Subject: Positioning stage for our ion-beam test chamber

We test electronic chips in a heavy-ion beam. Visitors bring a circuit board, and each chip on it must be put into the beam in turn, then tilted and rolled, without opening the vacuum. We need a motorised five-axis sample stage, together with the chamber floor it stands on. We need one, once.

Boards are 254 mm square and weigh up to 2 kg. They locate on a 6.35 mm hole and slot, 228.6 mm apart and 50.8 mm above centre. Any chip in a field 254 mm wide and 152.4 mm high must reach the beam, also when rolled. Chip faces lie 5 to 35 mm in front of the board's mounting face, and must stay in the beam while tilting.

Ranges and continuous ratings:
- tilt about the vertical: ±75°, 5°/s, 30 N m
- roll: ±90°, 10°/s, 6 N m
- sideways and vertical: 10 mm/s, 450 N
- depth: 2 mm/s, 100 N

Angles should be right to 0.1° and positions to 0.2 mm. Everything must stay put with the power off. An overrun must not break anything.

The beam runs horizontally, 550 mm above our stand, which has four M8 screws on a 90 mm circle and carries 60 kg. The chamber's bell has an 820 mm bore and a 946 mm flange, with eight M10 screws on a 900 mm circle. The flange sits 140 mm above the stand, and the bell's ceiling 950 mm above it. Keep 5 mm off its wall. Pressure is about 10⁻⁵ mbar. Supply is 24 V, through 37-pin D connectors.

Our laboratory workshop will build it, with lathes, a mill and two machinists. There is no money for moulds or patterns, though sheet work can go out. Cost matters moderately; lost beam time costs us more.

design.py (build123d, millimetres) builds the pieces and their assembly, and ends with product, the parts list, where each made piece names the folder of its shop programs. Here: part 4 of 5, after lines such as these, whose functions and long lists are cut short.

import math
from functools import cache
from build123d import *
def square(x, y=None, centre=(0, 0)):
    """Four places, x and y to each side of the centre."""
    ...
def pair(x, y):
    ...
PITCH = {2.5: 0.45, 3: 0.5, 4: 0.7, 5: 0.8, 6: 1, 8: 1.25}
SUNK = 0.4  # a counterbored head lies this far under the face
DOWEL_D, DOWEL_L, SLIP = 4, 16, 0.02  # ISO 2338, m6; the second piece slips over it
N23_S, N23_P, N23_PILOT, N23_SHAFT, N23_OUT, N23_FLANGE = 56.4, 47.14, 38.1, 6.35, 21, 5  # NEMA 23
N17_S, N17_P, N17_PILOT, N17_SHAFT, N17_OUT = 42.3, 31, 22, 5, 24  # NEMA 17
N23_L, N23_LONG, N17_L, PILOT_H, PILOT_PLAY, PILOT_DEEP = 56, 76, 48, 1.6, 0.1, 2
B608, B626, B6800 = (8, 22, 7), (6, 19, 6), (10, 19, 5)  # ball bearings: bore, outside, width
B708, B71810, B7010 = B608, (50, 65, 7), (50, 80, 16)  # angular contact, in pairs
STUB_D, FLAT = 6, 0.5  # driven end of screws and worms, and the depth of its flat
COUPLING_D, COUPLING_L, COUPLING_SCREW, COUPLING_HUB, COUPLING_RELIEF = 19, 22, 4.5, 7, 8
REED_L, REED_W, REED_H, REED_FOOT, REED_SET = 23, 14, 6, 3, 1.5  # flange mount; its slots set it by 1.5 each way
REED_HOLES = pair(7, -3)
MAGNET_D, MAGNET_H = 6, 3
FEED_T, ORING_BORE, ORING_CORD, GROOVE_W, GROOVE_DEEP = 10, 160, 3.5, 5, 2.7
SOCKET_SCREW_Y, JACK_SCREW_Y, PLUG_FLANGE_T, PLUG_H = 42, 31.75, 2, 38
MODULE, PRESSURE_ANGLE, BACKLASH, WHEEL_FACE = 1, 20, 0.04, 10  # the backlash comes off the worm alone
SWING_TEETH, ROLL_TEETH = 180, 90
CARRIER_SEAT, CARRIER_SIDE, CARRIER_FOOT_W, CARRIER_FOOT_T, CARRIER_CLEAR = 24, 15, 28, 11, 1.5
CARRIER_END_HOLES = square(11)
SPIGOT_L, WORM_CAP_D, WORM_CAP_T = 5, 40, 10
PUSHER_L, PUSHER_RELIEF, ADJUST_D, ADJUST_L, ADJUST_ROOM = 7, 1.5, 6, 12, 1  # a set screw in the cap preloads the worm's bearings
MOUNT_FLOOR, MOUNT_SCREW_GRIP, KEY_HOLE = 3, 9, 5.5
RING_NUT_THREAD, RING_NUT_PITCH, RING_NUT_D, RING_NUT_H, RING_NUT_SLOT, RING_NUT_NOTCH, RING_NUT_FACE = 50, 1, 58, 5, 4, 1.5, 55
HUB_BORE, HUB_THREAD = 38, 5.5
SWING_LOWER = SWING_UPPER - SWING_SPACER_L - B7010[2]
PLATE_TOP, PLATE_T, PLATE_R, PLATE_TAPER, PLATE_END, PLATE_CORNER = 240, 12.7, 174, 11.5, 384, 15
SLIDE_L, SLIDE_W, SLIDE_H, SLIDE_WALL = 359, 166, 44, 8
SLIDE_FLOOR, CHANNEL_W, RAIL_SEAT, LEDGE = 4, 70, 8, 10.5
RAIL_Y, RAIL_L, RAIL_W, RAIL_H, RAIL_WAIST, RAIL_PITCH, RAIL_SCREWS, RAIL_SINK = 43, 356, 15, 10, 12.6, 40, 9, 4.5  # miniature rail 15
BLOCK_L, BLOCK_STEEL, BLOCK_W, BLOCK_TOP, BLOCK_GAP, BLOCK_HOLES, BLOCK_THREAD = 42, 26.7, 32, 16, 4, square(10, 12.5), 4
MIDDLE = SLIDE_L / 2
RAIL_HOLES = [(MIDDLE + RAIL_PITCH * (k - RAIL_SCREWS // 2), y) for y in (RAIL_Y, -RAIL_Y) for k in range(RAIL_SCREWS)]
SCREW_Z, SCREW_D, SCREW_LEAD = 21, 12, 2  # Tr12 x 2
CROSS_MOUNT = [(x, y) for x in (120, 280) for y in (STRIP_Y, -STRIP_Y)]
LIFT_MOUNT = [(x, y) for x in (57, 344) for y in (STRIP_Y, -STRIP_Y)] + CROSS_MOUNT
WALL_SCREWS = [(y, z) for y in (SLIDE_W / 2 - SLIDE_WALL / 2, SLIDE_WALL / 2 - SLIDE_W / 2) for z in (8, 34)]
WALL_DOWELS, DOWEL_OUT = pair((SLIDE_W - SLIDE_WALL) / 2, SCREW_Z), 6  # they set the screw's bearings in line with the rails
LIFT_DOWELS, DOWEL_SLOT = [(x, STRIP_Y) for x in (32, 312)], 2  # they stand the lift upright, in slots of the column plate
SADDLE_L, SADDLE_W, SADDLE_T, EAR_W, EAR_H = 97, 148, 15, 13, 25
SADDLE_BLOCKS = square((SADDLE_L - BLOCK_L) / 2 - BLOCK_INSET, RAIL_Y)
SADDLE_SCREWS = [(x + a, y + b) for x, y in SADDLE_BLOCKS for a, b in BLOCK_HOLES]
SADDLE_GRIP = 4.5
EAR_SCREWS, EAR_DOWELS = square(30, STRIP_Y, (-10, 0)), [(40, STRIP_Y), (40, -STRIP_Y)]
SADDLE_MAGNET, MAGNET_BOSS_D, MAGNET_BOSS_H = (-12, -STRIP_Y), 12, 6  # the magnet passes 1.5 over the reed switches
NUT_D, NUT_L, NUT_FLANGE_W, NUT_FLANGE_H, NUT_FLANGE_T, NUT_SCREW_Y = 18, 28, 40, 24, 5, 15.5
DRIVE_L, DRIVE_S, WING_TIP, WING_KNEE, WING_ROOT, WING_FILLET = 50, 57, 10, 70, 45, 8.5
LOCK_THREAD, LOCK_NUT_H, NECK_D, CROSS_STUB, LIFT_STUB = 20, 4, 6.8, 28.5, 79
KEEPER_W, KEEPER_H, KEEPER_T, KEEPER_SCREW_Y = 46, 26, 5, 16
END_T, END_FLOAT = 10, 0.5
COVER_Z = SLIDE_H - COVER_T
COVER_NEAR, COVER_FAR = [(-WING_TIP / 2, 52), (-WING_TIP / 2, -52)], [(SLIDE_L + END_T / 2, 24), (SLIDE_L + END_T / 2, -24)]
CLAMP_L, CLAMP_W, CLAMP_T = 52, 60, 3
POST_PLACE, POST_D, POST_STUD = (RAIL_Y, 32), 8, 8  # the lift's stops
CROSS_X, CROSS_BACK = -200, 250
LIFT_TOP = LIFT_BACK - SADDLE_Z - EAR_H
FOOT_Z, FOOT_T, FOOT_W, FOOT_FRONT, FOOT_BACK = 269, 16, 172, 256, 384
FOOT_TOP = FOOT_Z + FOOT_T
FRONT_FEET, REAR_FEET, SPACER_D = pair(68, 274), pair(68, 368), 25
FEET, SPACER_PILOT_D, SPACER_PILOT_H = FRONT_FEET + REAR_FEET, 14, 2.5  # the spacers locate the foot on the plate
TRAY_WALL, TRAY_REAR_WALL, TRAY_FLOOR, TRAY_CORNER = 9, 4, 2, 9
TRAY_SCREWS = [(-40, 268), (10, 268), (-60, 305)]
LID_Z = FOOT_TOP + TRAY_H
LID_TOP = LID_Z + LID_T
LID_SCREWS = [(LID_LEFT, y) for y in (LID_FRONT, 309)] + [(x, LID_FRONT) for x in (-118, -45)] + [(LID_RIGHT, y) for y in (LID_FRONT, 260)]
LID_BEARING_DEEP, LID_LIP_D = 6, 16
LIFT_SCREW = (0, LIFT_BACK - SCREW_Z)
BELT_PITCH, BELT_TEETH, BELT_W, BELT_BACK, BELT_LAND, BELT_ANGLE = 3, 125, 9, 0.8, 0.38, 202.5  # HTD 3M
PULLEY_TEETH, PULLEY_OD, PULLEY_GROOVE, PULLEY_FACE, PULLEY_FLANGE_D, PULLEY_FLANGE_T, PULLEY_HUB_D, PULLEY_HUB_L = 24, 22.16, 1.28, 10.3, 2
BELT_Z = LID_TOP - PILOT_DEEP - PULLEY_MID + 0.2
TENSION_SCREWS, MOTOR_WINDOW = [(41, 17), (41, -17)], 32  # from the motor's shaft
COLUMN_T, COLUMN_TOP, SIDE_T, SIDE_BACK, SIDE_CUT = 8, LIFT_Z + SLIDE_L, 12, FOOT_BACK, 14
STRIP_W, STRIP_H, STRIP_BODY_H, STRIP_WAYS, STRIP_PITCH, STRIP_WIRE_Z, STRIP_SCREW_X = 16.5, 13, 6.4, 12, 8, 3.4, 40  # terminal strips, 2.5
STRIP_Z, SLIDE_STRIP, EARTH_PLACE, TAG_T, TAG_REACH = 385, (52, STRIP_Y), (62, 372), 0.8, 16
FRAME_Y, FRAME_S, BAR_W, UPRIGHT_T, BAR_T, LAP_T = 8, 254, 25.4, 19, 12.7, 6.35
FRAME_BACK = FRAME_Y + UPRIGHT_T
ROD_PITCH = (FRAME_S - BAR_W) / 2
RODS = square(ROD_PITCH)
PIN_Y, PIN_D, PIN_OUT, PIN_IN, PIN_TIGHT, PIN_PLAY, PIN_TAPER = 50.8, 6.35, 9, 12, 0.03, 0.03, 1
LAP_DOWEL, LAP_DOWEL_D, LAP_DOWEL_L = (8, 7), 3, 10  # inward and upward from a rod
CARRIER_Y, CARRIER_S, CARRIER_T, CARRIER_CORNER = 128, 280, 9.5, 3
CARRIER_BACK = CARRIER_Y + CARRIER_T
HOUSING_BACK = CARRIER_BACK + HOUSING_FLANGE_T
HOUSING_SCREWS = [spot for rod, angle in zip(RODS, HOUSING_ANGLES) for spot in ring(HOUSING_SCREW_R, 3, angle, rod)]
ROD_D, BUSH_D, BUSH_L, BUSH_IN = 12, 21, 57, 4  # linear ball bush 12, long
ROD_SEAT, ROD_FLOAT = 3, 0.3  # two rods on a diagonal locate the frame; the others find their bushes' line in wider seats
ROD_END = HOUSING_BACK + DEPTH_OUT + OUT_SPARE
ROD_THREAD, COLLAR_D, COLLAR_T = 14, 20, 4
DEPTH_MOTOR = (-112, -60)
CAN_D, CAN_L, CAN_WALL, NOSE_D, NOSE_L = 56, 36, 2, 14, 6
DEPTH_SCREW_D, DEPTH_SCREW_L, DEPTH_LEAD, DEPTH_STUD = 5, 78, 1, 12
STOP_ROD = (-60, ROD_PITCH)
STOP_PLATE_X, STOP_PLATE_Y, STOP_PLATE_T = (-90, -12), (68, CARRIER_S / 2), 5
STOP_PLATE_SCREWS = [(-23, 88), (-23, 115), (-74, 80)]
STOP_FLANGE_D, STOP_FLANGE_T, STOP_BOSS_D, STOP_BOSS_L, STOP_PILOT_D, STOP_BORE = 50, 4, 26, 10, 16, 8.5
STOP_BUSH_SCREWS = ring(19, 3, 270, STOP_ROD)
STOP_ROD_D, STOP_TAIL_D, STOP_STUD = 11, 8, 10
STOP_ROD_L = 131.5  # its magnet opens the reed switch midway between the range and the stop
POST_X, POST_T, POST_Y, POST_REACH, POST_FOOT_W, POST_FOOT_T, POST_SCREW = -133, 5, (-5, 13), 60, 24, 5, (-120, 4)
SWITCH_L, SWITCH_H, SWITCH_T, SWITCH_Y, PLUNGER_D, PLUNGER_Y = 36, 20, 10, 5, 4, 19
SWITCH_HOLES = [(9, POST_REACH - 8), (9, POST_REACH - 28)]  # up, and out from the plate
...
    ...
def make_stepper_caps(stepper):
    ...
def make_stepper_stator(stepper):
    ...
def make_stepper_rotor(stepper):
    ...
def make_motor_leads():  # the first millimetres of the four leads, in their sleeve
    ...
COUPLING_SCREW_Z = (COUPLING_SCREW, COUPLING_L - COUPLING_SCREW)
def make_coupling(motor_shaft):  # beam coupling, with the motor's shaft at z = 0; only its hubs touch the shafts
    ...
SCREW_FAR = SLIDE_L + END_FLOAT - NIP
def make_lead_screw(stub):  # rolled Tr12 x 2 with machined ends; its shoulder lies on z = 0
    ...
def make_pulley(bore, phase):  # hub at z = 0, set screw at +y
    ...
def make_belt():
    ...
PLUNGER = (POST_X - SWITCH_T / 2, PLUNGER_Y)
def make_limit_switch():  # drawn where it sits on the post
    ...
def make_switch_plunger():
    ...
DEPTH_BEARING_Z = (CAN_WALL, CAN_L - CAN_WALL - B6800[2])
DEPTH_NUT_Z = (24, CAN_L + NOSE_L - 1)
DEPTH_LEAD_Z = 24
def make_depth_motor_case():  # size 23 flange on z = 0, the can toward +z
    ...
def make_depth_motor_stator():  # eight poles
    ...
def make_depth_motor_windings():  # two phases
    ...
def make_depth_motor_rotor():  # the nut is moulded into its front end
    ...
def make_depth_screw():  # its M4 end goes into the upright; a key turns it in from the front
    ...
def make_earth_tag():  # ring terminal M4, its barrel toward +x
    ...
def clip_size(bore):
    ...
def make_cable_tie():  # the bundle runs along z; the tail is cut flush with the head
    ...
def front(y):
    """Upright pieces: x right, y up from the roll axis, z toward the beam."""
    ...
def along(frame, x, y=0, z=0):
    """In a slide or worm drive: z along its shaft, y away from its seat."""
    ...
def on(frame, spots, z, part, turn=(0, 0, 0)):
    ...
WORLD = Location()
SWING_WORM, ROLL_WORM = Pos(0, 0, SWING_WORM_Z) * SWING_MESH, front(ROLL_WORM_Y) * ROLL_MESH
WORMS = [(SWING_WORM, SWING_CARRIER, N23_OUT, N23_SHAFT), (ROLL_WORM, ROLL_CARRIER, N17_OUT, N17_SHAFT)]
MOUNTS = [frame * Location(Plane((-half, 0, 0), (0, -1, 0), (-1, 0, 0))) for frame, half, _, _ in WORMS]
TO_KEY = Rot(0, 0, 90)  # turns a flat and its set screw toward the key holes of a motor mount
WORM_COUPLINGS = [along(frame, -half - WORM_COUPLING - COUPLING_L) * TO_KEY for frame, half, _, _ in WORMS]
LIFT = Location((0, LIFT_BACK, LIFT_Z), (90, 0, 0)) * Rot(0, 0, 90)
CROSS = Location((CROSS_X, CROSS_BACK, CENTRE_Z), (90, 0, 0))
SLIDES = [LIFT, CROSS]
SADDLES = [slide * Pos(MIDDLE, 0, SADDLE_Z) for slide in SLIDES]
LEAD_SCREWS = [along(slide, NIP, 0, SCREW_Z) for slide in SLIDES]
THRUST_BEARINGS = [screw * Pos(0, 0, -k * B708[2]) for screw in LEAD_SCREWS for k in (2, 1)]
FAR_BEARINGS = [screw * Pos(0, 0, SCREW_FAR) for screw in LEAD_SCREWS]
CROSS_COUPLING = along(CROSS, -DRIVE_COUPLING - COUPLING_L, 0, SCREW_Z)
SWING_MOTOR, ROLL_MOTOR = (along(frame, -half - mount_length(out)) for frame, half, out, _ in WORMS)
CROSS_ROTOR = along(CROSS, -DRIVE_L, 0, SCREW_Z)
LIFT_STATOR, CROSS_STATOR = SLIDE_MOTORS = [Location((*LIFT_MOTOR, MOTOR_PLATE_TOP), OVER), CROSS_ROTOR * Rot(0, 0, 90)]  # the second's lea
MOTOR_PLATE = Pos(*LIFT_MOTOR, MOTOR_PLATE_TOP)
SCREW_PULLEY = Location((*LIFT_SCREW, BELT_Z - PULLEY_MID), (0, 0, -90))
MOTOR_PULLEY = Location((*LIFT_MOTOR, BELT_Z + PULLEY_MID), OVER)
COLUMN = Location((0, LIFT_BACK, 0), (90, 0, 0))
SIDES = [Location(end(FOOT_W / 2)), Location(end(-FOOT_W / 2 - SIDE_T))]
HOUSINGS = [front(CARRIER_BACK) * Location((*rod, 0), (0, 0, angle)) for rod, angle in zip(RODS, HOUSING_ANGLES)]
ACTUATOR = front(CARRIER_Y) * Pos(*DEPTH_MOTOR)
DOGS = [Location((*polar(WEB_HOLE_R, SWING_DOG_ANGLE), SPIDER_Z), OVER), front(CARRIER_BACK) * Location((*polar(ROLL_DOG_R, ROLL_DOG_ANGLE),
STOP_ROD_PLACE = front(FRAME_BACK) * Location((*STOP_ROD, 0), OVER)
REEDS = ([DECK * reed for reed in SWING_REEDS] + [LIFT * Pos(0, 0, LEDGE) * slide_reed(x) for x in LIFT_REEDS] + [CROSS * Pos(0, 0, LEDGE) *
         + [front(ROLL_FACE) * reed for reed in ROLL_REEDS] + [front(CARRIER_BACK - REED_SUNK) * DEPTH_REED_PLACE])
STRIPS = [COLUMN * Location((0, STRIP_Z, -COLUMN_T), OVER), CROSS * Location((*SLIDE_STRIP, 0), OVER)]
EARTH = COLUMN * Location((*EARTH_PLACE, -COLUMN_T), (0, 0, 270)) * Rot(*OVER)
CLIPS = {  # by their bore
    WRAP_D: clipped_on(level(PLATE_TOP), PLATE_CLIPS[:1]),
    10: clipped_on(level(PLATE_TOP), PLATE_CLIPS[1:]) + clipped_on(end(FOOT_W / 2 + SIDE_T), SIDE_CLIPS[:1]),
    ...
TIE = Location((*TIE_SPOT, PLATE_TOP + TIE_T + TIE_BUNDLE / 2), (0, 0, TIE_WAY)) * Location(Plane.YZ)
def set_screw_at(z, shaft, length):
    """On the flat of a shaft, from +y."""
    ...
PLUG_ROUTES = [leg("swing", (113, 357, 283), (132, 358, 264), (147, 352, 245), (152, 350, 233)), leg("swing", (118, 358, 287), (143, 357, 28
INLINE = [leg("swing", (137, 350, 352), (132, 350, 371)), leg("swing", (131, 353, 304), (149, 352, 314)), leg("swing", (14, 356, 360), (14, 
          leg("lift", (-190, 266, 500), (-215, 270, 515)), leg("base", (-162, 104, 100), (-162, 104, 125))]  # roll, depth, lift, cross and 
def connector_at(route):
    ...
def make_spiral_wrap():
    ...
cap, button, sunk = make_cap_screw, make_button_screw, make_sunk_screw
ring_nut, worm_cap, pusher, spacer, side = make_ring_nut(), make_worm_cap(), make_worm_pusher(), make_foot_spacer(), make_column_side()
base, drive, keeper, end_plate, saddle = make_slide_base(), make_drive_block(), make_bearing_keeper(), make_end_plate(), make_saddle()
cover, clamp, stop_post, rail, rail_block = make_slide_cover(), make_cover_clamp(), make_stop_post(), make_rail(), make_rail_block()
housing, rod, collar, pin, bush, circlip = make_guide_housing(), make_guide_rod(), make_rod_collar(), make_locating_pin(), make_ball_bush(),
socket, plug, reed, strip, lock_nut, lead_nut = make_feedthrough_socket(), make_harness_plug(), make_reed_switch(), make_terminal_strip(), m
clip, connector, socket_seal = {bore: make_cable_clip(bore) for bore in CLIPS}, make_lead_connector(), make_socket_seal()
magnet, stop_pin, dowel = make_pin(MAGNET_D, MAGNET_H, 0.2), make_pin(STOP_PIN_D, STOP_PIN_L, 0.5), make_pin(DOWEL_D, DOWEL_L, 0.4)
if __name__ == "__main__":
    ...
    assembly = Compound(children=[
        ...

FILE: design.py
        *[s for mount in MOUNTS for s in on(mount, CARRIER_END_HOLES, MOUNT_SCREW_GRIP, cap(3, 16))],  # Mount screw
        *[s for frame, half, _, _ in WORMS for s in on(frame, carrier_screws(half), CARRIER_FOOT_T - CARRIER_SEAT, cap(5, 20))],  # Carrier screw
        *[place * make_coupling(N23_SHAFT) for place in (WORM_COUPLINGS[0], CROSS_COUPLING)],  # Coupling
        WORM_COUPLINGS[1] * make_coupling(N17_SHAFT),  # Roll coupling-1
        *[place * set_screw_at(z, shaft, 6) * make_set_screw(4, 6) for place, motor in zip((*WORM_COUPLINGS, CROSS_COUPLING), (N23_SHAFT, N17_SHAFT, N23_SHAFT))
          for z, shaft in zip(COUPLING_SCREW_Z, (motor, STUB_D))],  # Coupling screw

        SWING_MOTOR * make_stepper_caps(SWING_STEPPER),  # Swing motor caps-1
        SWING_MOTOR * make_stepper_stator(SWING_STEPPER),  # Swing motor stator-1
        SWING_MOTOR * TO_KEY * make_stepper_rotor(SWING_STEPPER),  # Swing motor rotor-1
        SWING_MOTOR * Pos(stepper_lead(SWING_STEPPER)) * make_motor_leads(),  # Swing motor leads-1
        *[place * make_stepper_caps(SLIDE_STEPPER) for place in SLIDE_MOTORS],  # Motor caps
        *[place * make_stepper_stator(SLIDE_STEPPER) for place in SLIDE_MOTORS],  # Motor stator
        *[place * make_stepper_rotor(SLIDE_STEPPER) for place in (LIFT_STATOR, CROSS_ROTOR)],  # Motor rotor
        *[place * Pos(stepper_lead(SLIDE_STEPPER)) * make_motor_leads() for place in SLIDE_MOTORS],  # Motor leads
        *[s for place in (SWING_MOTOR, CROSS_STATOR) for s in on(place, square(N23_P / 2), -N23_FLANGE, cap(5, 12), OVER)],  # Motor screw
        *on(LIFT_STATOR, square(N23_P / 2), -N23_FLANGE, button(4, 10), OVER),  # Lift motor screw
        ROLL_MOTOR * make_stepper_caps(ROLL_STEPPER),  # Roll motor caps-1
        ROLL_MOTOR * make_stepper_stator(ROLL_STEPPER),  # Roll motor stator-1
        ROLL_MOTOR * TO_KEY * make_stepper_rotor(ROLL_STEPPER),  # Roll motor rotor-1
        ROLL_MOTOR * Pos(stepper_lead(ROLL_STEPPER)) * make_motor_leads(),  # Roll motor leads-1
        *on(ROLL_MOTOR, square(N17_P / 2), -N17_L, cap(3, 55), OVER),  # Roll motor screw

        *on(WORLD, FEET, PLATE_TOP, spacer),  # Foot spacer
        Pos(0, 0, FOOT_TOP) * make_column_foot(),  # Column foot-1
        *on(WORLD, FRONT_FEET, FOOT_TOP - 6 - SUNK, cap(6, 60)),  # Front foot screw
        *on(WORLD, REAR_FEET, FOOT_TOP - 6 - SUNK, cap(6, 55)),  # Foot screw
        Pos(0, 0, FOOT_TOP) * make_belt_housing(),  # Belt housing-1
        *on(WORLD, TRAY_SCREWS, FOOT_TOP + TRAY_FLOOR, cap(4, 12)),  # Belt housing screw
        Pos(0, 0, LID_TOP) * make_belt_lid(),  # Belt lid-1
        *on(WORLD, LID_SCREWS, LID_TOP, cap(4, 16)),  # Lid screw
        *on(WORLD, LID_BLOCK_SCREWS, LID_Z + LID_SINK, button(5, 14), OVER),  # Lid block screw
        MOTOR_PLATE * make_lift_motor_plate(),  # Lift motor plate-1
        *on(MOTOR_PLATE, TENSION_SCREWS, 0, button(5, 14)),  # Tension screw
        Pos(*LIFT_SCREW, LID_TOP - LID_BEARING_DEEP) * make_outer_ring(B626),  # Pulley bearing outer ring-1
        Pos(*LIFT_SCREW, LID_TOP - LID_BEARING_DEEP) * make_inner_ring(B626),  # Pulley bearing inner ring-1
        SCREW_PULLEY * make_pulley(STUB_D, 0),  # Screw pulley-1
        MOTOR_PULLEY * make_pulley(N23_SHAFT, 180 / PULLEY_TEETH),  # Motor pulley-1
        *[place * set_screw_at(PULLEY_HUB_L / 2, shaft, 5) * make_set_screw(4, 5) for place, shaft in ((SCREW_PULLEY, STUB_D), (MOTOR_PULLEY, N23_SHAFT))],  # Pulley screw

        Location((*LIFT_SCREW, BELT_Z), (0, 0, BELT_ANGLE)) * make_belt(),  # Belt-1
        COLUMN * make_column_plate(),  # Column plate-1
        *[place * side for place in SIDES],  # Column side
        *on(SIDES[0], SIDE_PLATE_SCREWS, SIDE_T, button(4, 20)),  # Side screw
        *on(SIDES[1], SIDE_PLATE_SCREWS, 0, button(4, 20), OVER),  # Side screw
        *on(SIDES[0], SIDE_FOOT_SCREWS, SIDE_T, button(5, 20)),  # Side foot screw
        *on(SIDES[1], SIDE_FOOT_SCREWS, 0, button(5, 20), OVER),  # Side foot screw
        *[s for way in (1, -1) for s in on(Location(end(way * FOOT_W / 2)), SIDE_FOOT_DOWELS, -DOWEL_L / 2, dowel)],  # Foot dowel
        *[s for way in (1, -1) for s in on(Location(end(way * FOOT_W / 2)), SIDE_PLATE_DOWELS, -DOWEL_L / 2, dowel)],  # Column dowel
        *[place * strip for place in STRIPS],  # Terminal strip
        *[s for place in STRIPS for s in on(place, pair(STRIP_SCREW_X, 0), STRIP_BODY_H, cap(2.5, 12))],  # Strip screw
        EARTH * make_earth_tag(),  # Earth tag-1
        EARTH * Pos(0, 0, TAG_T) * cap(4, 8),  # Earth screw-1

        *[slide * base for slide in SLIDES],  # Slide base
        *on(LIFT, LIFT_DOWELS, -DOWEL_OUT, dowel),  # Lift dowel
        *[s for slide in SLIDES for x in (-DOWEL_OUT, SLIDE_L + DOWEL_OUT - DOWEL_L) for s in on(along(slide, x), WALL_DOWELS, 0, dowel)],  # Wall dowel
        *on(LIFT, LIFT_MOUNT, LEDGE - 5 - SUNK, cap(5, 12)),  # Lift mounting screw
        *on(CROSS, CROSS_MOUNT, LEDGE - 5 - SUNK, cap(5, 16)),  # Cross mounting screw
        *[slide * Pos(MIDDLE, y, RAIL_SEAT) * rail for slide in SLIDES for y in (RAIL_Y, -RAIL_Y)],  # Rail
        *[s for slide in SLIDES for s in on(slide, RAIL_HOLES, RAIL_SEAT + RAIL_H - RAIL_SINK, cap(3, 12))],  # Rail screw
        *[s for place in SADDLES for s in on(place, SADDLE_BLOCKS, -BLOCK_TOP, rail_block)],  # Rail block
        *[place * saddle for place in SADDLES],  # Saddle
        *[s for place in SADDLES for s in on(place, SADDLE_SCREWS, SADDLE_GRIP, cap(3, 8))],  # Saddle screw
        *[s for place in SADDLES for s in on(place, EAR_DOWELS, EAR_H - 10, dowel)],  # Saddle dowel
        LEAD_SCREWS[0] * TO_KEY * make_lead_screw(LIFT_STUB),  # Lift screw-1
        LEAD_SCREWS[1] * make_lead_screw(CROSS_STUB),  # Cross screw-1
        along(LIFT, MIDDLE, 0, SCREW_Z) * lead_nut,  # Lift nut-1
        along(CROSS, MIDDLE, 0, SCREW_Z) * lead_nut,  # Cross nut-1
        *[s for slide in SLIDES for s in on(along(slide, MIDDLE), pair(NUT_SCREW_Y, SCREW_Z), NUT_FLANGE_T, cap(4, 14))],  # Nut screw
        *[slide * drive for slide in SLIDES],  # Drive block
        *[s for slide in SLIDES for s in on(along(slide, 0), WALL_SCREWS, -WING_TIP, cap(4, 20), OVER)],  # Drive block screw
        *[place * make_outer_ring(B708) for place in THRUST_BEARINGS],  # Thrust bearing outer ring
        *[place * make_inner_ring(B708) for place in THRUST_BEARINGS],  # Thrust bearing inner ring
        *[place * make_outer_ring(B608) for place in FAR_BEARINGS],  # Far bearing outer ring
        *[place * make_inner_ring(B608) for place in FAR_BEARINGS],  # Far bearing inner ring
        *[place * keeper for place in LEAD_SCREWS],  # Bearing keeper
        *[s for place in LEAD_SCREWS for s in on(place, pair(KEEPER_SCREW_Y, 0), KEEPER_T, cap(4, 10))],  # Keeper screw
        *[screw * Pos(0, 0, -2 * B708[2] - LOCK_NUT_H) * lock_nut for screw in LEAD_SCREWS],  # Lock nut
        *[along(slide, SLIDE_L) * end_plate for slide in SLIDES],  # End plate
        *[s for slide in SLIDES for s in on(along(slide, SLIDE_L), WALL_SCREWS, END_T, button(4, 20))],  # End plate screw
        along(LIFT, 0, *POST_PLACE) * stop_post,  # Stop post-1
        along(LIFT, SLIDE_L, *POST_PLACE) * Rot(*OVER) * stop_post,  # Stop post-2
        *[slide * Pos(0, 0, COVER_Z) * cover for slide in SLIDES],  # Slide cover
        *[slide * Pos(0, 0, SLIDE_H) * clamp for slide in SLIDES],  # Cover clamp
        *[s for slide in SLIDES for s in on(slide, COVER_NEAR, SLIDE_H, button(3, 8))],  # Cover screw
        *[s for slide in SLIDES for s in on(slide, COVER_FAR, SLIDE_H + CLAMP_T, sunk(3, 10))],  # Clamp screw
        front(CROSS_BACK) * make_lift_table(),  # Lift table-1
        *on(front(LIFT_TOP), TABLE_EARS, 10, cap(5, 20)),  # Table screw

        front(ROLL_FACE) * make_roll_housing(),  # Roll housing-1
        *on(front(ROLL_FACE), ROLL_EARS, -5 - SUNK, cap(5, 16)),  # Roll housing screw
        front(ROLL_FACE) * make_cable_drum(),  # Cable drum-1
        *on(front(ROLL_FACE), DRUM_SCREWS, 3 + SUNK - ROLL_BASE_T, cap(3, 14), OVER),  # Drum screw
        *[front(y) * make_outer_ring(B71810) for y in (ROLL_FRONT + ROLL_STACK, ROLL_FRONT + B71810[2])],  # Roll bearing outer ring
        *[front(y) * make_inner_ring(B71810) for y in (ROLL_FRONT + ROLL_STACK, ROLL_FRONT + B71810[2])],  # Roll bearing inner ring
        front(ROLL_FRONT + B71810[2] + ROLL_SPACER_L) * make_roll_spacer(),  # Roll spacer-1
        front(ROLL_FRONT + B71810[2] + ROLL_SPACER_L) * make_roll_sleeve(),  # Roll sleeve-1
        front(ROLL_FRONT) * make_roll_keeper(),  # Roll keeper-1
        *on(front(ROLL_FRONT), ROLL_KEEPER_SCREWS, ROLL_KEEPER_T, sunk(3, 10)),  # Roll keeper screw
        front(ROLL_WORM_Y) * make_roll_hub(),  # Roll hub-1
        front(ROLL_FRONT + ROLL_STACK) * Rot(*OVER) * ring_nut,  # Ring nut-2
        front(ROLL_WORM_Y) * make_roll_wheel(),  # Roll wheel-1
        *on(front(ROLL_WORM_Y), ROLL_WHEEL_SCREWS, 4 + SUNK - WHEEL_FACE / 2, cap(4, 12), OVER),  # Roll wheel screw
        front(CARRIER_BACK) * make_plate_adapter(),  # Plate adapter-1
        *on(front(CARRIER_BACK), ADAPTER_SCREWS, -6.5, cap(4, 12), OVER),  # Adapter screw
        *[front(CARRIER_BACK) * Location(radial(angle, ADAPTER_AF / 2, -ADAPTER_T / 2)) * cap(5, 20) for angle in ADAPTER_ANGLES],  # Hub screw

        front(CARRIER_Y) * make_carrier_plate(),  # Carrier plate-1
        *[place * housing for place in HOUSINGS],  # Guide housing
        *on(front(HOUSING_BACK), HOUSING_SCREWS, 0, button(4, 14), OVER),  # Housing screw
        *[place * Pos(0, 0, HOUSING_FRONT - BUSH_IN - BUSH_L) * bush for place in HOUSINGS],  # Ball bush
        *[place * Pos(0, 0, HOUSING_FRONT - BUSH_IN + 0.05) * circlip for place in HOUSINGS],  # Circlip
        ACTUATOR * make_depth_motor_case(),  # Depth motor case-1
        ACTUATOR * make_depth_motor_stator(),  # Depth motor stator-1
        ACTUATOR * make_depth_motor_windings(),  # Depth motor windings-1
        ACTUATOR * make_depth_motor_rotor(),  # Depth motor rotor-1
        *[ACTUATOR * Pos(0, 0, z) * make_outer_ring(B6800) for z in DEPTH_BEARING_Z],  # Depth motor bearing outer ring
        *[ACTUATOR * Pos(0, 0, z) * make_inner_ring(B6800) for z in DEPTH_BEARING_Z],  # Depth motor bearing inner ring
        ACTUATOR * Location((-CAN_D / 2 - LEAD_OUT, 0, DEPTH_LEAD_Z), (0, 0, -90)) * Rot(0, 90, 0) * make_motor_leads(),  # Depth motor leads-1
        *on(front(CARRIER_Y), DEPTH_MOTOR_SCREWS, N23_FLANGE, cap(4, 14)),  # Depth motor screw
        front(FRAME_BACK) * Pos(*DEPTH_MOTOR) * make_depth_screw(),  # Depth screw-1
        front(FRAME_BACK) * Location((*DEPTH_MOTOR, 0), OVER) * make_thin_nut(4, 7, 2),  # Anchor nut-1
        front(CARRIER_Y) * make_stop_plate(),  # Stop plate-1
        *on(front(CARRIER_Y), STOP_PLATE_SCREWS, STOP_PLATE_T, cap(4, 14)),  # Stop plate screw
        front(CARRIER_Y - STOP_PLATE_T) * Pos(*STOP_ROD) * make_stop_bush(),  # Stop bush-1
        *on(front(CARRIER_Y - STOP_PLATE_T), STOP_BUSH_SCREWS, STOP_FLANGE_T, cap(4, 8)),  # Stop bush screw
        front(CARRIER_Y) * make_switch_post(),  # Switch post-1
        *on(front(CARRIER_Y), [POST_SCREW], POST_FOOT_T, cap(4, 12)),  # Post screw
        front(CARRIER_Y) * make_limit_switch(),  # Limit switch-1
        front(CARRIER_Y) * Pos(*PLUNGER, POST_REACH) * make_switch_plunger(),  # Switch plunger-1
        *on(along(front(CARRIER_Y), POST_X), SWITCH_HOLES, -SWITCH_T, cap(3, 14), OVER),  # Switch screw

        front(FRAME_Y) * make_left_upright(),  # Left upright-1
        front(FRAME_Y) * make_right_upright(),  # Right upright-1
        front(FRAME_BACK) * make_top_bar(),  # Top bar-1
        front(FRAME_BACK) * make_bottom_bar(),  # Bottom bar-1
        *on(front(FRAME_BACK), LAP_DOWELS, 0.8, make_pin(LAP_DOWEL_D, LAP_DOWEL_L, 0.3)),  # Lap dowel
        *on(front(FRAME_Y), pair(ROD_PITCH, PIN_Y), 0, pin),  # Locating pin
        *on(front(FRAME_BACK), RODS, ROD_SEAT, rod),  # Guide rod
        *on(front(FRAME_Y), RODS, -5 - SUNK, cap(5, 20)),  # Corner screw
        *on(front(ROD_END), RODS, -COLLAR_T, collar),  # Rod collar
        *on(front(ROD_END), RODS, -COLLAR_T, cap(5, 14), OVER),  # Collar screw
        STOP_ROD_PLACE * make_stop_rod(),  # Stop rod-1
        front(FRAME_BACK + STRIKER_T) * make_switch_striker(),  # Switch striker-1
        *on(front(FRAME_BACK + STRIKER_T), STRIKER_SCREWS, 0, button(3, 12), OVER),  # Striker screw

        *[place * Pos(0, 0, dog[1] - MAGNET_H) * magnet for place, dog in zip(DOGS, (SWING_DOG, ROLL_DOG))],  # Magnet
        *[place * Pos(*SADDLE_MAGNET, -MAGNET_BOSS_H) * magnet for place in SADDLES],  # Magnet
        STOP_ROD_PLACE * Pos(0, 0, STOP_ROD_L - MAGNET_H) * magnet,  # Magnet
        *[place * reed for place in REEDS],  # Reed switch
        *[s for place in REEDS for s in on(place, REED_HOLES, REED_FOOT, cap(3, 8))],  # Reed screw
        CLIPS[WRAP_D][0] * clip[WRAP_D],  # Wrap clip-1
        *[place * clip[10] for place in CLIPS[10]],  # Trunk clip
        CLIPS[4][0] * clip[4],  # Link clip-1
        *[place * clip[8] for place in CLIPS[8]],  # Lead clip
        *[place * clip[6] for place in CLIPS[6]],  # Carrier clip
        *[place * Pos(0, 0, 2 * clip_size(bore)[1]) * cap(4, 8) for bore in (WRAP_D, 10, 4, 8, 6) for place in CLIPS[bore]],  # Clip screw
        CLIPS[22][0] * clip[22],  # Hub clip-1
        CLIPS[22][0] * Pos(0, 0, 2 * clip_size(22)[1]) * cap(5, 10),  # Hub clip screw-1
        Location() * make_spiral_wrap(),  # Spiral wrap-1
        TIE * make_cable_tie(),  # Cable tie-1
        *[connector_at(route) * Pos(0, 0, CONNECTOR_L) * connector for route in PLUG_ROUTES],  # Lead connector
        *[connector_at(route) * connector for route in INLINE],  # Lead connector
    ])

    def copies(name, first, last=None):
        return [f"{name}-{k}" for k in range(first, (last or first) + 1)]

    def every(name, count):
        return copies(name, 1, count)

    def batch(name, k, count=1):
        """The k-th set of copies, where two axes share a piece."""
        return copies(name, k * count + 1, (k + 1) * count)

    def one(*names):
        return [f"{name}-1" for name in names]

    def made(name, finish="aluminium", material="aluminium 6061-T6", **more):
        return {name: {"folder": name.lower().replace(" ", "_"), "material": material, "finish": finish, **more}}

    def bought(name, sold_as, material, finish, grams, **more):
        return {name: {"bought": sold_as, "material": material, "finish": finish, "grams": grams, **more}}

    def thread(d, start, stop, male=False, pitch=None):
        return {"male": male, "d": d, "pitch": pitch or PITCH[d], "from": list(start), "to": list(stop)}

    def axial(d, low, high, male=False, pitch=None):
        return thread(d, (0, 0, low), (0, 0, high), male, pitch)

    def way(frame, x, y, z):
        return [round(v, 6) for v in (frame * Pos(x, y, z)).position - frame.position]

    def point(frame, *place):
        return [round(v, 3) for v in (frame * Pos(*place)).position]

    BLACK, BLUE, STAINLESS = "#151414 anodised aluminium", "#1f4f78 anodised aluminium", "stainless steel 303"
    MOTOR_23 = "NEMA 23 stepper motor 56 x 56, D shaft 6.35, 1.2 N m, 2.8 A, vacuum prepared"
    LONG_MOTOR_23 = "NEMA 23 stepper motor 56 x 76, D shaft 6.35, 1.9 N m, 2.8 A, vacuum prepared"
    MOTOR_17 = "NEMA 17 stepper motor 42 x 48, D shaft 5, 0.59 N m, 2 A, through holes, vacuum prepared"
    GREASE = "PFPE vacuum grease"  # every bearing, guide, screw and worm is bought degreased and refilled with it
    ACTUATOR_23 = "size 23 linear stepper motor with through lead screw 5 x 1, 200 N, 1 A, vacuum prepared"
    GUIDE = f"profile rail with two carriages, miniature 15, stainless, 356 long, 4.61 kN, {GREASE}"
    ANGULAR = f"angular contact ball bearing 708, 8 x 22 x 7, 25 degrees, universally matched, {GREASE}"
    LIMIT_SWITCH = "limit switch with end plunger, normally closed, 30 V 1 A"
    LEAD_SETS = {axis: f"lead screw Tr12 x 2, stainless, ends machined for {drive_by}, with preloaded bronze nut, {GREASE}"
                 for axis, drive_by in (("Lift", "a pulley"), ("Cross", "a coupling"))}
    # Stainless. Screws and dowels in blind holes are bought vented, and drawn solid
    # Lock nuts, ring nuts, set screws and the studs of dogs, posts and stop rod go in with a vacuum-grade thread locker, which is not drawn
    SCREWS = {
        "ISO4762 M2.5x12": ["Strip screw"],
        "ISO4762 M3x8": ["Jack screw", "Saddle screw", "Reed screw"], "ISO4762 M3x10": ["Socket screw"], "ISO4762 M3x12": ["Rail screw"],
        "ISO4762 M3x14": ["Switch screw", "Drum screw"], "ISO4762 M3x16": ["Mount screw", "Worm cap screw"], "ISO4762 M3x55": ["Roll motor screw"],
        "ISO4762 M4x8": ["Stop bush screw", "Clip screw", "Earth screw"], "ISO4762 M4x10": ["Keeper screw"],
        "ISO4762 M4x12": ["Belt housing screw", "Roll wheel screw", "Adapter screw", "Post screw", "Swing keeper screw"],
        "ISO4762 M4x14": ["Deck screw", "Nut screw", "Depth motor screw", "Stop plate screw"],
        "ISO4762 M4x16": ["Lid screw"], "ISO4762 M4x20": ["Drive block screw"], "ISO4762 M5x10": ["Hub clip screw"],
        "ISO4762 M5x12": ["Motor screw", "Lift mounting screw"], "ISO4762 M5x14": ["Swing wheel screw", "Collar screw", "Tail screw"],
        "ISO4762 M5x16": ["Port screw", "Spider screw", "Cross mounting screw", "Roll housing screw"],
        "ISO4762 M5x20": ["Carrier screw", "Table screw", "Hub screw", "Corner screw"],
        "ISO4762 M6x16": ["Plate screw"], "ISO4762 M6x20": ["Pedestal screw"], "ISO4762 M6x55": ["Foot screw"], "ISO4762 M6x60": ["Front foot screw"],
        "ISO7380 M3x8": ["Cover screw"], "ISO7380 M3x12": ["Striker screw"], "ISO7380 M4x10": ["Lift motor screw"], "ISO7380 M4x14": ["Housing screw"],
        "ISO7380 M4x20": ["Side screw", "End plate screw"], "ISO7380 M5x14": ["Lid block screw", "Tension screw"], "ISO7380 M5x20": ["Side foot screw"],
        "ISO10642 M3x10": ["Roll keeper screw", "Clamp screw"],
        "ISO4026 M4x5": ["Pulley screw"], "ISO4026 M4x6": ["Coupling screw"], "ISO4026 M6x12": ["Preload screw"],
        "ISO4035 M4": ["Anchor nut"], "ISO4035 M6": ["Preload nut"], "ISO4035 M8x1": ["Lock nut"],
        "ISO2338 3x10": ["Lap dowel"], "ISO2338 4x16": ["Plate dowel", "Saddle dowel", "Foot dowel", "Column dowel", "Lift dowel", "Wall dowel"],
    }
    side_threads = lambda heights, inner, outer: [thread(4, (0, inner, z), (0, outer, z)) for z in heights]

    BLACKENED = ("End plate screw", "Clamp screw", "Cover screw", "Drive block screw")
    pieces = {name: {"bought": size, "finish": "black steel" if name in BLACKENED else "stainless steel"} for size, names in SCREWS.items() for name in names}
    for entry in [
        made("Chamber dish", material="aluminium 5052-H32"), made("Floor boss"), made("Port neck", "#141818 paint"), made("Port flange"), made("Feedthrough plate", BLACK),
        *map(made, ["Swing pedestal", "Swing spacer", "Swing sleeve", "Swing keeper", "Swing deck", "Swing spider", "Swing plate", "Foot spacer", "Roll spacer", "Roll sleeve",
                    "Cable drum", "Plate adapter", "Carrier plate", "Guide housing", "Right upright", "Top bar", "Bottom bar", "Stop plate", "Stop bush", "Switch post"]),
        *[made(name, BLACK) for name in ("Swing worm carrier", "Roll worm carrier", "Swing motor mount", "Roll motor mount", "Belt housing", "Belt lid", "Column plate",
                                         "Lift motor plate", "Slide base", "Drive block", "End plate", "Saddle", "Lift table", "Roll housing", "Roll keeper")],
        *[made(name, BLACK, "aluminium 5052-H32") for name in ("Slide cover", "Cover clamp")],
        made("Left upright", threads=[thread(4, (*DEPTH_MOTOR, 0), (*DEPTH_MOTOR, -UPRIGHT_T))]),
        made("Worm cap", BLACK, threads=[axial(ADJUST_D, CAP_DEEP, WORM_CAP_T)]),
        made("Column foot", BLUE), made("Column side", "#7d8a8c anodised aluminium"),
        made("Swing hub", material="aluminium 7075-T6", threads=[axial(RING_NUT_THREAD, SWING_HUB_END, SWING_LOWER, True, RING_NUT_PITCH)]),
        made("Roll hub", material="aluminium 7075-T6", threads=[axial(RING_NUT_THREAD, HUB_END, HUB_END + HUB_THREAD, True, RING_NUT_PITCH)]),
        made("Ring nut", "stainless steel", STAINLESS, threads=[axial(RING_NUT_THREAD, 0, RING_NUT_H, False, RING_NUT_PITCH)]),
        # Each worm and its wheel are bought as a matched set. Flank pressure is 130 MPa at the rated torque, and 270 at stall.
        *[bought(f"{axis} wheel", f"throated worm wheel, module 1, {teeth} teeth, 10 wide, right hand, CuSn12, {GREASE}", "phosphor bronze", "bronze", grams)
          for axis, teeth, grams in (("Swing", SWING_TEETH, 1060), ("Roll", ROLL_TEETH, 326))],
        *[bought(f"{axis} worm", f"worm shaft, module 1, single start, right hand, case hardened and ground, ends machined to {length} long", "case-hardening steel 16MnCr5", "ground steel", grams)
          for axis, length, grams in (("Swing", 131.5, 114), ("Roll", 89.5, 77))],
        *[made(name, material="aluminium 7075-T6", threads=[axial(size, -stud, 0, True)]) for name, (_, _, size, stud) in (("Swing dog", SWING_DOG), ("Roll dog", ROLL_DOG))],
        made("Cable bush", "white plastic", "PTFE"),
        made("Stop post", "stainless steel", STAINLESS, threads=[axial(4, -POST_STUD, 0, True)]),
        made("Stop rod", "blackened steel", STAINLESS, threads=[axial(6, -STOP_STUD, 0, True)]),
        *[made(name, "stainless steel", STAINLESS) for name in ("Rod collar", "Locating pin", "Worm pusher")],
        *[made(name, "stainless steel", "stainless steel 304") for name in ("Bearing keeper", "Switch striker")],
        made("Guide rod", "ground steel", "hardened shaft steel"),
        {"Port seal": {"bought": f"ORING {ORING_BORE}x{ORING_CORD}", "material": "rubber FKM", "finish": "black rubber"}},
        bought("Socket seal", "O-ring 57 x 1.5, supplied with the feedthrough", "rubber FKM", "black rubber", 0.6),
        bought("Stop pin", "hardened dowel pin ISO 8734 10 x 24, m6", "bearing steel", "ground steel", 14.7),
        {"Magnet": {"bought": f"MAGNET {MAGNET_D}x{MAGNET_H}"}},
        *[bought(f"{use} bearing {part} ring", sold_as, "bearing steel", "ground steel", grams) for use, sold_as, weights in (
            ("Swing", f"angular contact ball bearing 7010, 50 x 80 x 16, universally matched for light preload, {GREASE}", (85, 175)),
            ("Roll", f"thin section angular contact ball bearing 71810, 50 x 65 x 7, universally matched for light preload, {GREASE}", (21, 31)),
            ("Far", f"ball bearing 608, 8 x 22 x 7, {GREASE}", (4, 8)), ("Pulley", f"ball bearing 626, 6 x 19 x 6, {GREASE}", (2.6, 5.6)),
            ("Worm", ANGULAR, (4, 8)), ("Thrust", ANGULAR, (4, 8)), ("Depth motor", ACTUATOR_23, (2, 3.5))) for part, grams in zip(("inner", "outer"), weights)],
        bought("Feedthrough socket", "hermetic D-subminiature feedthrough connector, 37 pins, 5 A", "stainless steel 304", "stainless steel", 70,
               threads=[thread(3, (0, y, FEED_T), (0, y, FEED_T - 7)) for y in (JACK_SCREW_Y, -JACK_SCREW_Y)]),
        bought("Harness plug", "D-subminiature plug with hood, 37 pins, 5 A", "PEEK", "black plastic", 35),
        bought("Motor caps", MOTOR_23, "die-cast aluminium", "black paint", 106), bought("Motor stator", MOTOR_23, "laminated steel", "black paint", 420),
        bought("Motor rotor", MOTOR_23, "steel", "ground steel", 174), bought("Motor leads", MOTOR_23, "copper wire in PTFE", "white plastic", 0.4),
        bought("Swing motor caps", LONG_MOTOR_23, "die-cast aluminium", "black paint", 106), bought("Swing motor stator", LONG_MOTOR_23, "laminated steel", "black paint", 670),
        bought("Swing motor rotor", LONG_MOTOR_23, "steel", "ground steel", 274), bought("Swing motor leads", LONG_MOTOR_23, "copper wire in PTFE", "white plastic", 0.4),
        bought("Roll motor caps", MOTOR_17, "die-cast aluminium", "aluminium", 53), bought("Roll motor stator", MOTOR_17, "laminated steel", "black paint", 232),
        bought("Roll motor rotor", MOTOR_17, "steel", "ground steel", 85), bought("Roll motor leads", MOTOR_17, "copper wire in PTFE", "white plastic", 0.3),
        bought("Depth motor case", ACTUATOR_23, "die-cast aluminium", "grey steel", 125), bought("Depth motor stator", ACTUATOR_23, "laminated steel", "grey steel", 120),
        bought("Depth motor windings", ACTUATOR_23, "copper", "copper", 55), bought("Depth motor leads", ACTUATOR_23, "copper wire in PTFE", "#8a7a30 plastic", 0.3),
        bought("Depth motor rotor", ACTUATOR_23, "steel, with a bronze nut", "bright steel", 75, threads=[axial(DEPTH_SCREW_D, *DEPTH_NUT_Z, False, DEPTH_LEAD)]),
        bought("Depth screw", ACTUATOR_23, STAINLESS, "blackened steel", 13, threads=[axial(DEPTH_SCREW_D, -DEPTH_SCREW_L, -4, True, DEPTH_LEAD), axial(4, -4, DEPTH_STUD, True)]),
        *[bought(name, f"flexible beam coupling 19 x 22, relieved, bores {bore} and 6", "aluminium 7075", "aluminium", 14, threads=side_threads(COUPLING_SCREW_Z, bore / 2, COUPLING_D / 2))
          for name, bore in (("Coupling", N23_SHAFT), ("Roll coupling", N17_SHAFT))],
        *[bought(name, f"timing pulley HTD 3M, 24 teeth, 9 mm belt, bore {bore}", "aluminium 6061", "aluminium", 15, threads=side_threads([PULLEY_HUB_L / 2], bore / 2, PULLEY_HUB_D / 2))
          for name, bore in (("Screw pulley", STUB_D), ("Motor pulley", N23_SHAFT))],
        bought("Belt", "timing belt round-tooth 3 mm, 9 wide, endless, 375 long, 125 teeth, polyurethane with steel cords", "polyurethane rubber", "black rubber", 7.4, flexible=True),
        bought("Rail", GUIDE, "bearing steel", "ground steel", 377),
        bought("Rail block", GUIDE, "bearing steel", "ground steel", 59, threads=[thread(3, (*spot, BLOCK_TOP), (*spot, BLOCK_TOP - BLOCK_THREAD)) for spot in BLOCK_HOLES]),
        *[bought(f"{axis} screw", sold_as, "stainless steel 304", "bright steel", 290,
                 threads=[axial(SCREW_D, 0, SCREW_FAR, True, SCREW_LEAD), axial(B708[0], -LOCK_THREAD, 1 - 2 * B708[2], True, 1)]) for axis, sold_as in LEAD_SETS.items()],
        *[bought(f"{axis} nut", sold_as, "bronze", "bronze", 58, threads=[axial(SCREW_D, NUT_FLANGE_T - NUT_L, NUT_FLANGE_T, False, SCREW_LEAD)]) for axis, sold_as in LEAD_SETS.items()],
        bought("Ball bush", f"linear ball bush 12 x 21 x 57, long, 657 N, {GREASE}", "bearing steel", "ground steel", 75),
        bought("Circlip", "bore circlip DIN 472 21 x 1, groove 22 x 1.1", "spring steel", "black steel", 0.9, flexible=True),
        bought("Reed switch", "reed switch, flange mount, normally closed, 30 V 0.25 A, 15 to 20 AT (1.5 to 2 mT), with two leads", "PBT", "black plastic", 3),
        bought("Limit switch", LIMIT_SWITCH, "PBT", "#8f9a98 plastic", 12), bought("Switch plunger", LIMIT_SWITCH, STAINLESS, "stainless steel", 0.6),
        bought("Terminal strip", "terminal strip, 12 ways, 2.5 mm2, pitch 8, 300 V 10 A", "PA66", "white plastic", 27),
        bought("Earth tag", "crimp ring terminal M4, 1.5 to 2.5 mm2", "tinned copper", "bright steel", 1.2),
        *[bought(f"{use} clip", f"nylon P-clip {bore} mm, {clip_size(bore)[0]} wide, M{int(clip_size(bore)[2])}", "PA6", "white plastic", grams)
          for use, bore, grams in (("Link", 4, 0.55), ("Carrier", 6, 0.65), ("Lead", 8, 0.75), ("Trunk", 10, 0.85), ("Wrap", WRAP_D, 0.95), ("Hub", 22, 2.05))],
        bought("Spiral wrap", "spiral cable wrap 12 mm, 210 long", "PTFE", "black plastic", 12, flexible=True),
        bought("Cable tie", "cable tie 2.5 x 100", "PA66", "white plastic", 0.2, flexible=True),
        bought("Lead connector", "in-line connector, keyed plug and socket, 4 pins, 5 A", "PA66", "#d8ccb0 plastic", 2),
    ]:
        pieces.update(entry)

    def bearing(use, k):
        return [f"{use} bearing outer ring-{k}", f"{use} bearing inner ring-{k}"]

    def motor(k, name="Motor"):
        return [f"{name} {part}-{k}" for part in ("caps", "stator", "leads", "rotor")]

    def reeds(k):
        return batch("Reed switch", k, 2) + batch("Reed screw", k, 4)

    CLIP_COPIES = one("Wrap clip") + every("Trunk clip", 3) + one("Link clip") + every("Lead clip", 7) + every("Carrier clip", 2)

    def clips(first, last=None):
        """By the numbers of their screws."""
        return CLIP_COPIES[first - 1:last or first] + copies("Clip screw", first, last)

    def worm_housing(k, axis):
        return (one(f"{axis} worm carrier", f"{axis} motor mount") + batch("Worm bearing outer ring", k, 2) + batch("Worm cap", k) + batch("Worm cap screw", k, 4)
                + batch("Worm pusher", k) + batch("Preload screw", k) + batch("Preload nut", k) + batch("Mount screw", k, 4) + batch("Carrier screw", k, 3))

    def slide_frame(k):
        sets = {"Slide base": 1, "Rail": 2, "Rail screw": 2 * RAIL_SCREWS, "Drive block": 1, "Drive block screw": 4, "Thrust bearing outer ring": 2, "Far bearing outer ring": 1,
                "Bearing keeper": 1, "Keeper screw": 2, "End plate": 1, "End plate screw": 4, "Slide cover": 1, "Cover clamp": 1, "Cover screw": 2, "Clamp screw": 2, "Wall dowel": 4}
        return [copy for name, count in sets.items() for copy in batch(name, k, count)] + reeds(k + 1)

    def slide_saddle(k, axis):
        sets = {"Saddle": 1, "Rail block": 4, "Saddle screw": 16, "Saddle dowel": 2, "Nut screw": 2}
        return [copy for name, count in sets.items() for copy in batch(name, k, count)] + [f"{axis} nut-1", f"Magnet-{k + 3}"]

    ROLL_MOTOR_PARTS = motor(1, "Roll motor")
    ACTUATOR_CASE = one("Depth motor case", "Depth motor stator", "Depth motor windings", "Depth motor leads") + every("Depth motor bearing outer ring", 2)
    ACTUATOR_ROTOR = one("Depth motor rotor") + every("Depth motor bearing inner ring", 2)
    bodies = {
        "base": one("Chamber dish"),
        "swing worm": one("Swing worm", "Coupling", "Swing motor rotor") + every("Worm bearing inner ring", 2) + every("Coupling screw", 2),
        "swing": one("Swing hub", "Ring nut", "Swing wheel", "Swing spider", "Swing plate", "Swing dog", "Magnet", "Column foot", "Belt housing", "Belt lid", "Belt", "Column plate",
                     "Pulley bearing outer ring", "Terminal strip", "Spiral wrap", "Cable tie", "Swing sleeve", "Hub clip", "Hub clip screw", "Earth tag", "Earth screw", "Lift motor plate")
        + every("Swing bearing inner ring", 2) + every("Swing wheel screw", 6) + every("Spider screw", 6) + every("Plate dowel", 2) + every("Plate screw", 3) + every("Tail screw", 6)
        + every("Foot dowel", 4) + every("Column dowel", 4) + every("Lift dowel", 2) + every("Tension screw", 2)
        + every("Foot spacer", 4) + every("Front foot screw", 2) + every("Foot screw", 2) + every("Belt housing screw", 3) + every("Lid screw", 6) + every("Lid block screw", 4)
        + every("Column side", 2) + every("Side screw", 10) + every("Side foot screw", 6) + every("Strip screw", 2) + every("Lead connector", 5)
        + every("Lift mounting screw", 8) + every("Stop post", 2) + clips(1, 5) + motor(1)[:3] + every("Lift motor screw", 4) + slide_frame(0),
        "lift motor": ["Motor rotor-1", "Motor pulley-1", "Pulley screw-2"],
        "lift screw": one("Lift screw", "Lock nut", "Screw pulley", "Pulley screw", "Pulley bearing inner ring", "Far bearing inner ring") + batch("Thrust bearing inner ring", 0, 2),
        "lift": slide_saddle(0, "Lift") + one("Lift table") + every("Table screw", 4) + every("Cross mounting screw", 4) + slide_frame(1) + motor(2)[:3] + batch("Motor screw", 1, 4)
        + ["Terminal strip-2", "Lead connector-6"] + batch("Strip screw", 1, 2) + clips(6, 9),
        "cross screw": ["Cross screw-1", "Lock nut-2", "Coupling-2", "Motor rotor-2", "Far bearing inner ring-2"] + batch("Thrust bearing inner ring", 1, 2) + batch("Coupling screw", 2, 2),
        "cross": slide_saddle(1, "Cross") + one("Roll housing", "Roll spacer", "Roll keeper", "Cable drum") + every("Roll housing screw", 4) + every("Drum screw", 4) + every("Roll bearing outer ring", 2)
        + every("Roll keeper screw", 6) + batch("Stop pin", 1, 2) + reeds(3) + worm_housing(1, "Roll") + ROLL_MOTOR_PARTS[:3] + every("Roll motor screw", 4) + clips(10, 12),
        "roll worm": one("Roll worm", "Roll coupling", "Roll motor rotor") + batch("Worm bearing inner ring", 1, 2) + batch("Coupling screw", 1, 2),

        "carrier": one("Roll hub", "Roll wheel", "Plate adapter", "Carrier plate", "Stop plate", "Stop bush", "Switch post", "Post screw", "Limit switch", "Roll sleeve", "Roll dog")
        + ["Ring nut-2", "Magnet-2", "Reed switch-9"] + batch("Reed screw", 8, 2) + every("Roll bearing inner ring", 2) + every("Roll wheel screw", 4)
        + every("Adapter screw", 4) + every("Hub screw", 3) + every("Guide housing", 4) + every("Housing screw", 12) + every("Ball bush", 4) + every("Circlip", 4)
        + ACTUATOR_CASE + every("Depth motor screw", 4) + every("Stop plate screw", 3) + every("Stop bush screw", 3) + every("Switch screw", 2) + clips(13, 14),
        "plunger": one("Switch plunger"),
        "depth rotor": ACTUATOR_ROTOR,
        "frame": one("Left upright", "Right upright", "Top bar", "Bottom bar", "Stop rod", "Switch striker", "Depth screw", "Anchor nut") + ["Magnet-5"]
        + every("Lap dowel", 4) + every("Locating pin", 2) + every("Guide rod", 4) + every("Corner screw", 4) + every("Rod collar", 4) + every("Collar screw", 4) + every("Striker screw", 2),
    }

    joins = [
        ["Floor boss-1", "Chamber dish-1", "weld"], ["Port neck-1", "Chamber dish-1", "weld"], ["Port flange-1", "Port neck-1", "weld"],  # TIG, vacuum tight
        *[[ring_, f"{axis} worm-1", "press"] for k, axis in enumerate(("Swing", "Roll")) for ring_ in batch("Worm bearing inner ring", k, 2)],
        *[[f"Far bearing inner ring-{k}", f"{axis} screw-1", "press"] for k, axis in enumerate(LEAD_SETS, 1)],
        ["Pulley bearing inner ring-1", "Lift screw-1", "press"],
        *[[dowel_, "Swing spider-1", "press"] for dowel_ in every("Plate dowel", 2)],
        *[[dowel_, f"Saddle-{k + 1}", "press"] for k in (0, 1) for dowel_ in batch("Saddle dowel", k, 2)],
        *[[dowel_, f"Slide base-{k + 1}", "press"] for k in (0, 1) for dowel_ in batch("Wall dowel", k, 4)],
        *[[dowel_, seat, "press"] for name, count, seat in (("Foot dowel", 4, "Column foot-1"), ("Column dowel", 4, "Column plate-1"), ("Lift dowel", 2, "Slide base-1"))
          for dowel_ in every(name, count)],
        *[[pin_, seat, "press"] for k, seat in enumerate(one("Swing deck", "Roll housing")) for pin_ in batch("Stop pin", k, 2)],
        *[[f"Lap dowel-{k}", f"{hand} upright-1", "press"] for k, hand in enumerate(("Right", "Left", "Left", "Right"), 1)],
        ["Spiral wrap-1", "Wrap clip-1", "clamp"], ["Cable bush-1", "Swing pedestal-1", "snap"],
        ["Locating pin-1", "Right upright-1", "press"], ["Locating pin-2", "Left upright-1", "press"],
        *[[f"Circlip-{k}", f"Guide housing-{k}", "snap"] for k in range(1, 5)],  # they are set with circlip pliers
        *[[f"Magnet-{k}", seat, "glue"] for k, seat in enumerate(one("Swing dog", "Roll dog") + every("Saddle", 2) + one("Stop rod"), 1)],  # vacuum epoxy
    ]

    X, Y, Z, _X, _Y, _Z = [1, 0, 0], [0, 1, 0], [0, 0, 1], [-1, 0, 0], [0, -1, 0], [0, 0, -1]

    def put(what, direction=None, travel=30):
        return {"put": [what] if isinstance(what, str) else what, **({"from": direction, "travel": travel} if direction else {})}

    def group(name, *steps):
        return {"group": name, "steps": list(steps)}

    def clipped(first, last, direction):
        return put(CLIP_COPIES[first - 1:last], direction), put(copies("Clip screw", first, last), direction)

    def worm_drive(k, axis, motor_parts, motor_screws, coupling):
        frame, half = WORMS[k][:2]
        far, near, outward = way(frame, 1, 0, 0), way(frame, -1, 0, 0), way(frame, 0, -1, 0)
        return group(f"{axis} worm drive".lower(), put(f"{axis} worm carrier-1"), put(f"{axis} motor mount-1", near), put(batch("Mount screw", k, 4), near, 55),
                     group(f"{axis} worm".lower(), put(f"{axis} worm-1"), put(bearing("Worm", 2 * k + 2), far), put(bearing("Worm", 2 * k + 1), near, 40)),
                     put(f"@{axis} worm".lower(), far, 2 * half + 20), put(f"Worm pusher-{k + 1}", far), put(f"Worm cap-{k + 1}", far), put(batch("Worm cap screw", k, 4), far),
                     put(f"Preload screw-{k + 1}", far), put(f"Preload nut-{k + 1}", far),
                     put(coupling, near, 45), put(f"Coupling screw-{2 * k + 2}", outward), put(motor_parts, near), put(motor_screws, near, 85), put(f"Coupling screw-{2 * k + 1}", outward))

    def slide_steps(k, axis, posts=((), ())):
        far, near, top = way(SLIDES[k], 1, 0, 0), way(SLIDES[k], -1, 0, 0), way(SLIDES[k], 0, 0, 1)
        blocks, rails, screws = batch("Rail block", k, 4), batch("Rail", k, 2), batch("Rail screw", k, 2 * RAIL_SCREWS)
        covered = [copy for copy, (x, _) in zip(screws, RAIL_HOLES) if abs(x - MIDDLE) == RAIL_PITCH]
        pushed = {copy: way(SLIDES[k], math.copysign(BLOCK_L, x), 0, 0) for copy, (x, _) in zip(blocks, SADDLE_BLOCKS)}
        return [
            put(f"Slide base-{k + 1}"), put(batch("Wall dowel", 2 * k, 2), near), put(batch("Wall dowel", 2 * k + 1, 2), far),
            put([rails[0], *blocks[:2]], top, 50), put([rails[1], *blocks[2:]], top, 50),
            put([copy for copy in screws if copy not in covered], top, 50), {**put(covered, top, 50), "aside": pushed},
            put(batch("Reed switch", k + 1, 2), top, 50), put(batch("Reed screw", k + 1, 4), top, 50),
            group(f"{axis} saddle".lower(), put(f"Saddle-{k + 1}"), put(batch("Saddle dowel", k, 2), top), put(f"Magnet-{k + 3}", way(SLIDES[k], 0, 0, -1))),
            put(f"@{axis} saddle".lower(), top, 50), put(batch("Saddle screw", k, 16), top),
            group(f"{axis} spindle".lower(), put(one(f"{axis} screw", f"{axis} nut")), put(bearing("Far", k + 1), far)),
            put(f"@{axis} spindle".lower(), far, 450),
            group(f"{axis} drive end".lower(), put(f"Drive block-{k + 1}"), put(bearing("Thrust", 2 * k + 1), far), put(bearing("Thrust", 2 * k + 2), far),
                  put(f"Bearing keeper-{k + 1}", far), put(batch("Keeper screw", k, 2), far), *[put(post, far) for post in posts[0]]),
            put(f"@{axis} drive end".lower(), near, 100), put(batch("Drive block screw", k, 4), near, 60), put(f"Lock nut-{k + 1}", near, 80),
            put(batch("Nut screw", k, 2), far, 200),  # they are tightened with the saddle run up to the driven end
            group(f"{axis} far end".lower(), put(f"End plate-{k + 1}"), *[put(post, near) for post in posts[1]]), put(f"@{axis} far end".lower(), far, 70),
            put(batch("End plate screw", k, 4), far), put(f"Slide cover-{k + 1}", top), put(f"Cover clamp-{k + 1}", top), put(batch("Cover screw", k, 2) + batch("Clamp screw", k, 2), top),
        ]

    order = [
        put("Chamber dish-1"), put("Floor boss-1", Z, 160), group("port", put("Port flange-1"), put("Port neck-1", Z)), put("@port", _Z, 110),
        group("feedthrough", put(every("Feedthrough socket", 3)), put(every("Socket seal", 3), Z), put("Feedthrough plate-1", Z), put(every("Socket screw", 6), _Z), put("Port seal-1", Z)),
        put("@feedthrough", _Z), put(every("Port screw", 8), _Z), put(every("Harness plug", 3), Z, 140), put(every("Jack screw", 6), Z, 140),
        group("swing unit", put("Swing pedestal-1"), put("Cable bush-1", _X), put(bearing("Swing", 1), Z, 80), put(one("Swing spacer", "Swing sleeve"), Z, 60), put(bearing("Swing", 2), Z),
              put("Swing deck-1", Z), put(every("Deck screw", 6), Z), put("Swing keeper-1", Z), put(every("Swing keeper screw", 6), Z),
              put(batch("Stop pin", 0, 2), Z), put(batch("Reed switch", 0, 2), Z), put(batch("Reed screw", 0, 4), Z),
              group("swing rotor", put("Swing hub-1"), put("Swing wheel-1", _Z, 120), put(every("Swing wheel screw", 6), _Z)), put("@swing rotor", Z, 110), put("Ring nut-1", _Z, 70)),
        put("@swing unit", Z, 140), put(every("Pedestal screw", 6), Z, 210),
        worm_drive(0, "Swing", motor(1, "Swing motor"), batch("Motor screw", 0, 4), "Coupling-1"), put("@swing worm drive", way(SWING_WORM, 0, -1, 0), 60), put(batch("Carrier screw", 0, 3), Z, 60),
        group("spider", put("Swing spider-1"), put(every("Plate dowel", 2), Z), put("Swing dog-1", _Z), put("Magnet-1", _Z), put("Hub clip-1", _Z), put("Hub clip screw-1", _Z)),
        put("@spider", Z, 60), put(every("Spider screw", 6), Z),  # the trunks are threaded through bush and hub before this, and made up last
        put("Swing plate-1", Z), put(every("Plate screw", 3), Z), put(every("Tail screw", 6), _Z, 20), *clipped(1, 3, Z),
        group("foot", put("Column foot-1"), put(batch("Foot dowel", 0, 2), X), put(batch("Foot dowel", 1, 2), _X)),
        put(every("Foot spacer", 4), Z), put("@foot", Z), put(every("Front foot screw", 2) + every("Foot screw", 2), Z, 70), put("Belt housing-1", Z), put(every("Belt housing screw", 3), Z, 45),
        group("lift unit", *slide_steps(0, "Lift", (["Stop post-1"], ["Stop post-2"])), put(every("Lift dowel", 2), Y),
              put(bearing("Pulley", 1), _Z, 40), put("Belt lid-1", _Z, 40), put(every("Lid block screw", 4), _Z), put("Screw pulley-1", _Z), put("Pulley screw-1", X),
              group("lift motor", put("Lift motor plate-1"), put(motor(1), Z), put(every("Lift motor screw", 4), Z, 70), put("Motor pulley-1", _Z), put("Pulley screw-2", _Y)),
              put("@lift motor", Z, 40), put(every("Tension screw", 2), Z),
              {"put": ["Belt-1"], "in_place": "wound"}),  # it is endless, and goes over the flanges with the motor plate slid in
        put("@lift unit", Z, 40),
        group("column", put("Column plate-1"), put(batch("Column dowel", 0, 2), X), put(batch("Column dowel", 1, 2), _X),
              put("Terminal strip-1", Y), put(every("Strip screw", 2), Y), put("Earth tag-1", Y), put("Earth screw-1", Y)),
        put("@column", Y, 100), put(every("Lift mounting screw", 8), _Y, 60),
        *[step for k, out in enumerate((X, _X))
          for step in (put(f"Column side-{k + 1}", out), put(batch("Side foot screw", k, 3) + batch("Side screw", k, 5), out), *clipped(k + 4, k + 4, out))],
        put(every("Lid screw", 6), Z),  # last, when the dowels have placed the lift
        group("table", put("Lift table-1"), *clipped(6, 7, _Z), *clipped(8, 8, _X), *clipped(9, 9, Z)), put("@table", _Y), put(every("Table screw", 4), _Y, 40),
        group("cross unit", *slide_steps(1, "Cross"), put("Coupling-2", _X, 40), put("Coupling screw-6", _Y), put(motor(2), _X), put(batch("Motor screw", 1, 4), _X, 70),
              put("Coupling screw-5", _Y), put("Terminal strip-2", Y), put(batch("Strip screw", 1, 2), Y)),
        put("@cross unit", _Y), put(every("Cross mounting screw", 4), _Y, 60),
        group("roll unit", put("Roll housing-1"), put(bearing("Roll", 1), _Y), put(one("Roll spacer", "Roll sleeve"), _Y), put(bearing("Roll", 2), _Y), put("Roll keeper-1", _Y),
              put(every("Roll keeper screw", 6), _Y), put(batch("Stop pin", 1, 2), _Y), put(batch("Reed switch", 3, 2), _Y), put(batch("Reed screw", 3, 4), _Y),
              *clipped(10, 10, Z), *clipped(11, 11, _Y), put("Cable drum-1", _Y), put(every("Drum screw", 4), Y), *clipped(12, 12, way(CLIPS[8][-1], 0, 0, 1)),
              group("roll rotor", put("Roll hub-1"), put("Roll wheel-1", Y, 50), put(every("Roll wheel screw", 4), Y)), put("@roll rotor", _Y, 40), put("Ring nut-2", Y)),
        put("@roll unit", _Y), put(every("Roll housing screw", 4), _Y),
        worm_drive(1, "Roll", ROLL_MOTOR_PARTS, every("Roll motor screw", 4), "Roll coupling-1"), put("@roll worm drive", X, 60), put(batch("Carrier screw", 1, 3), _Y, 60),
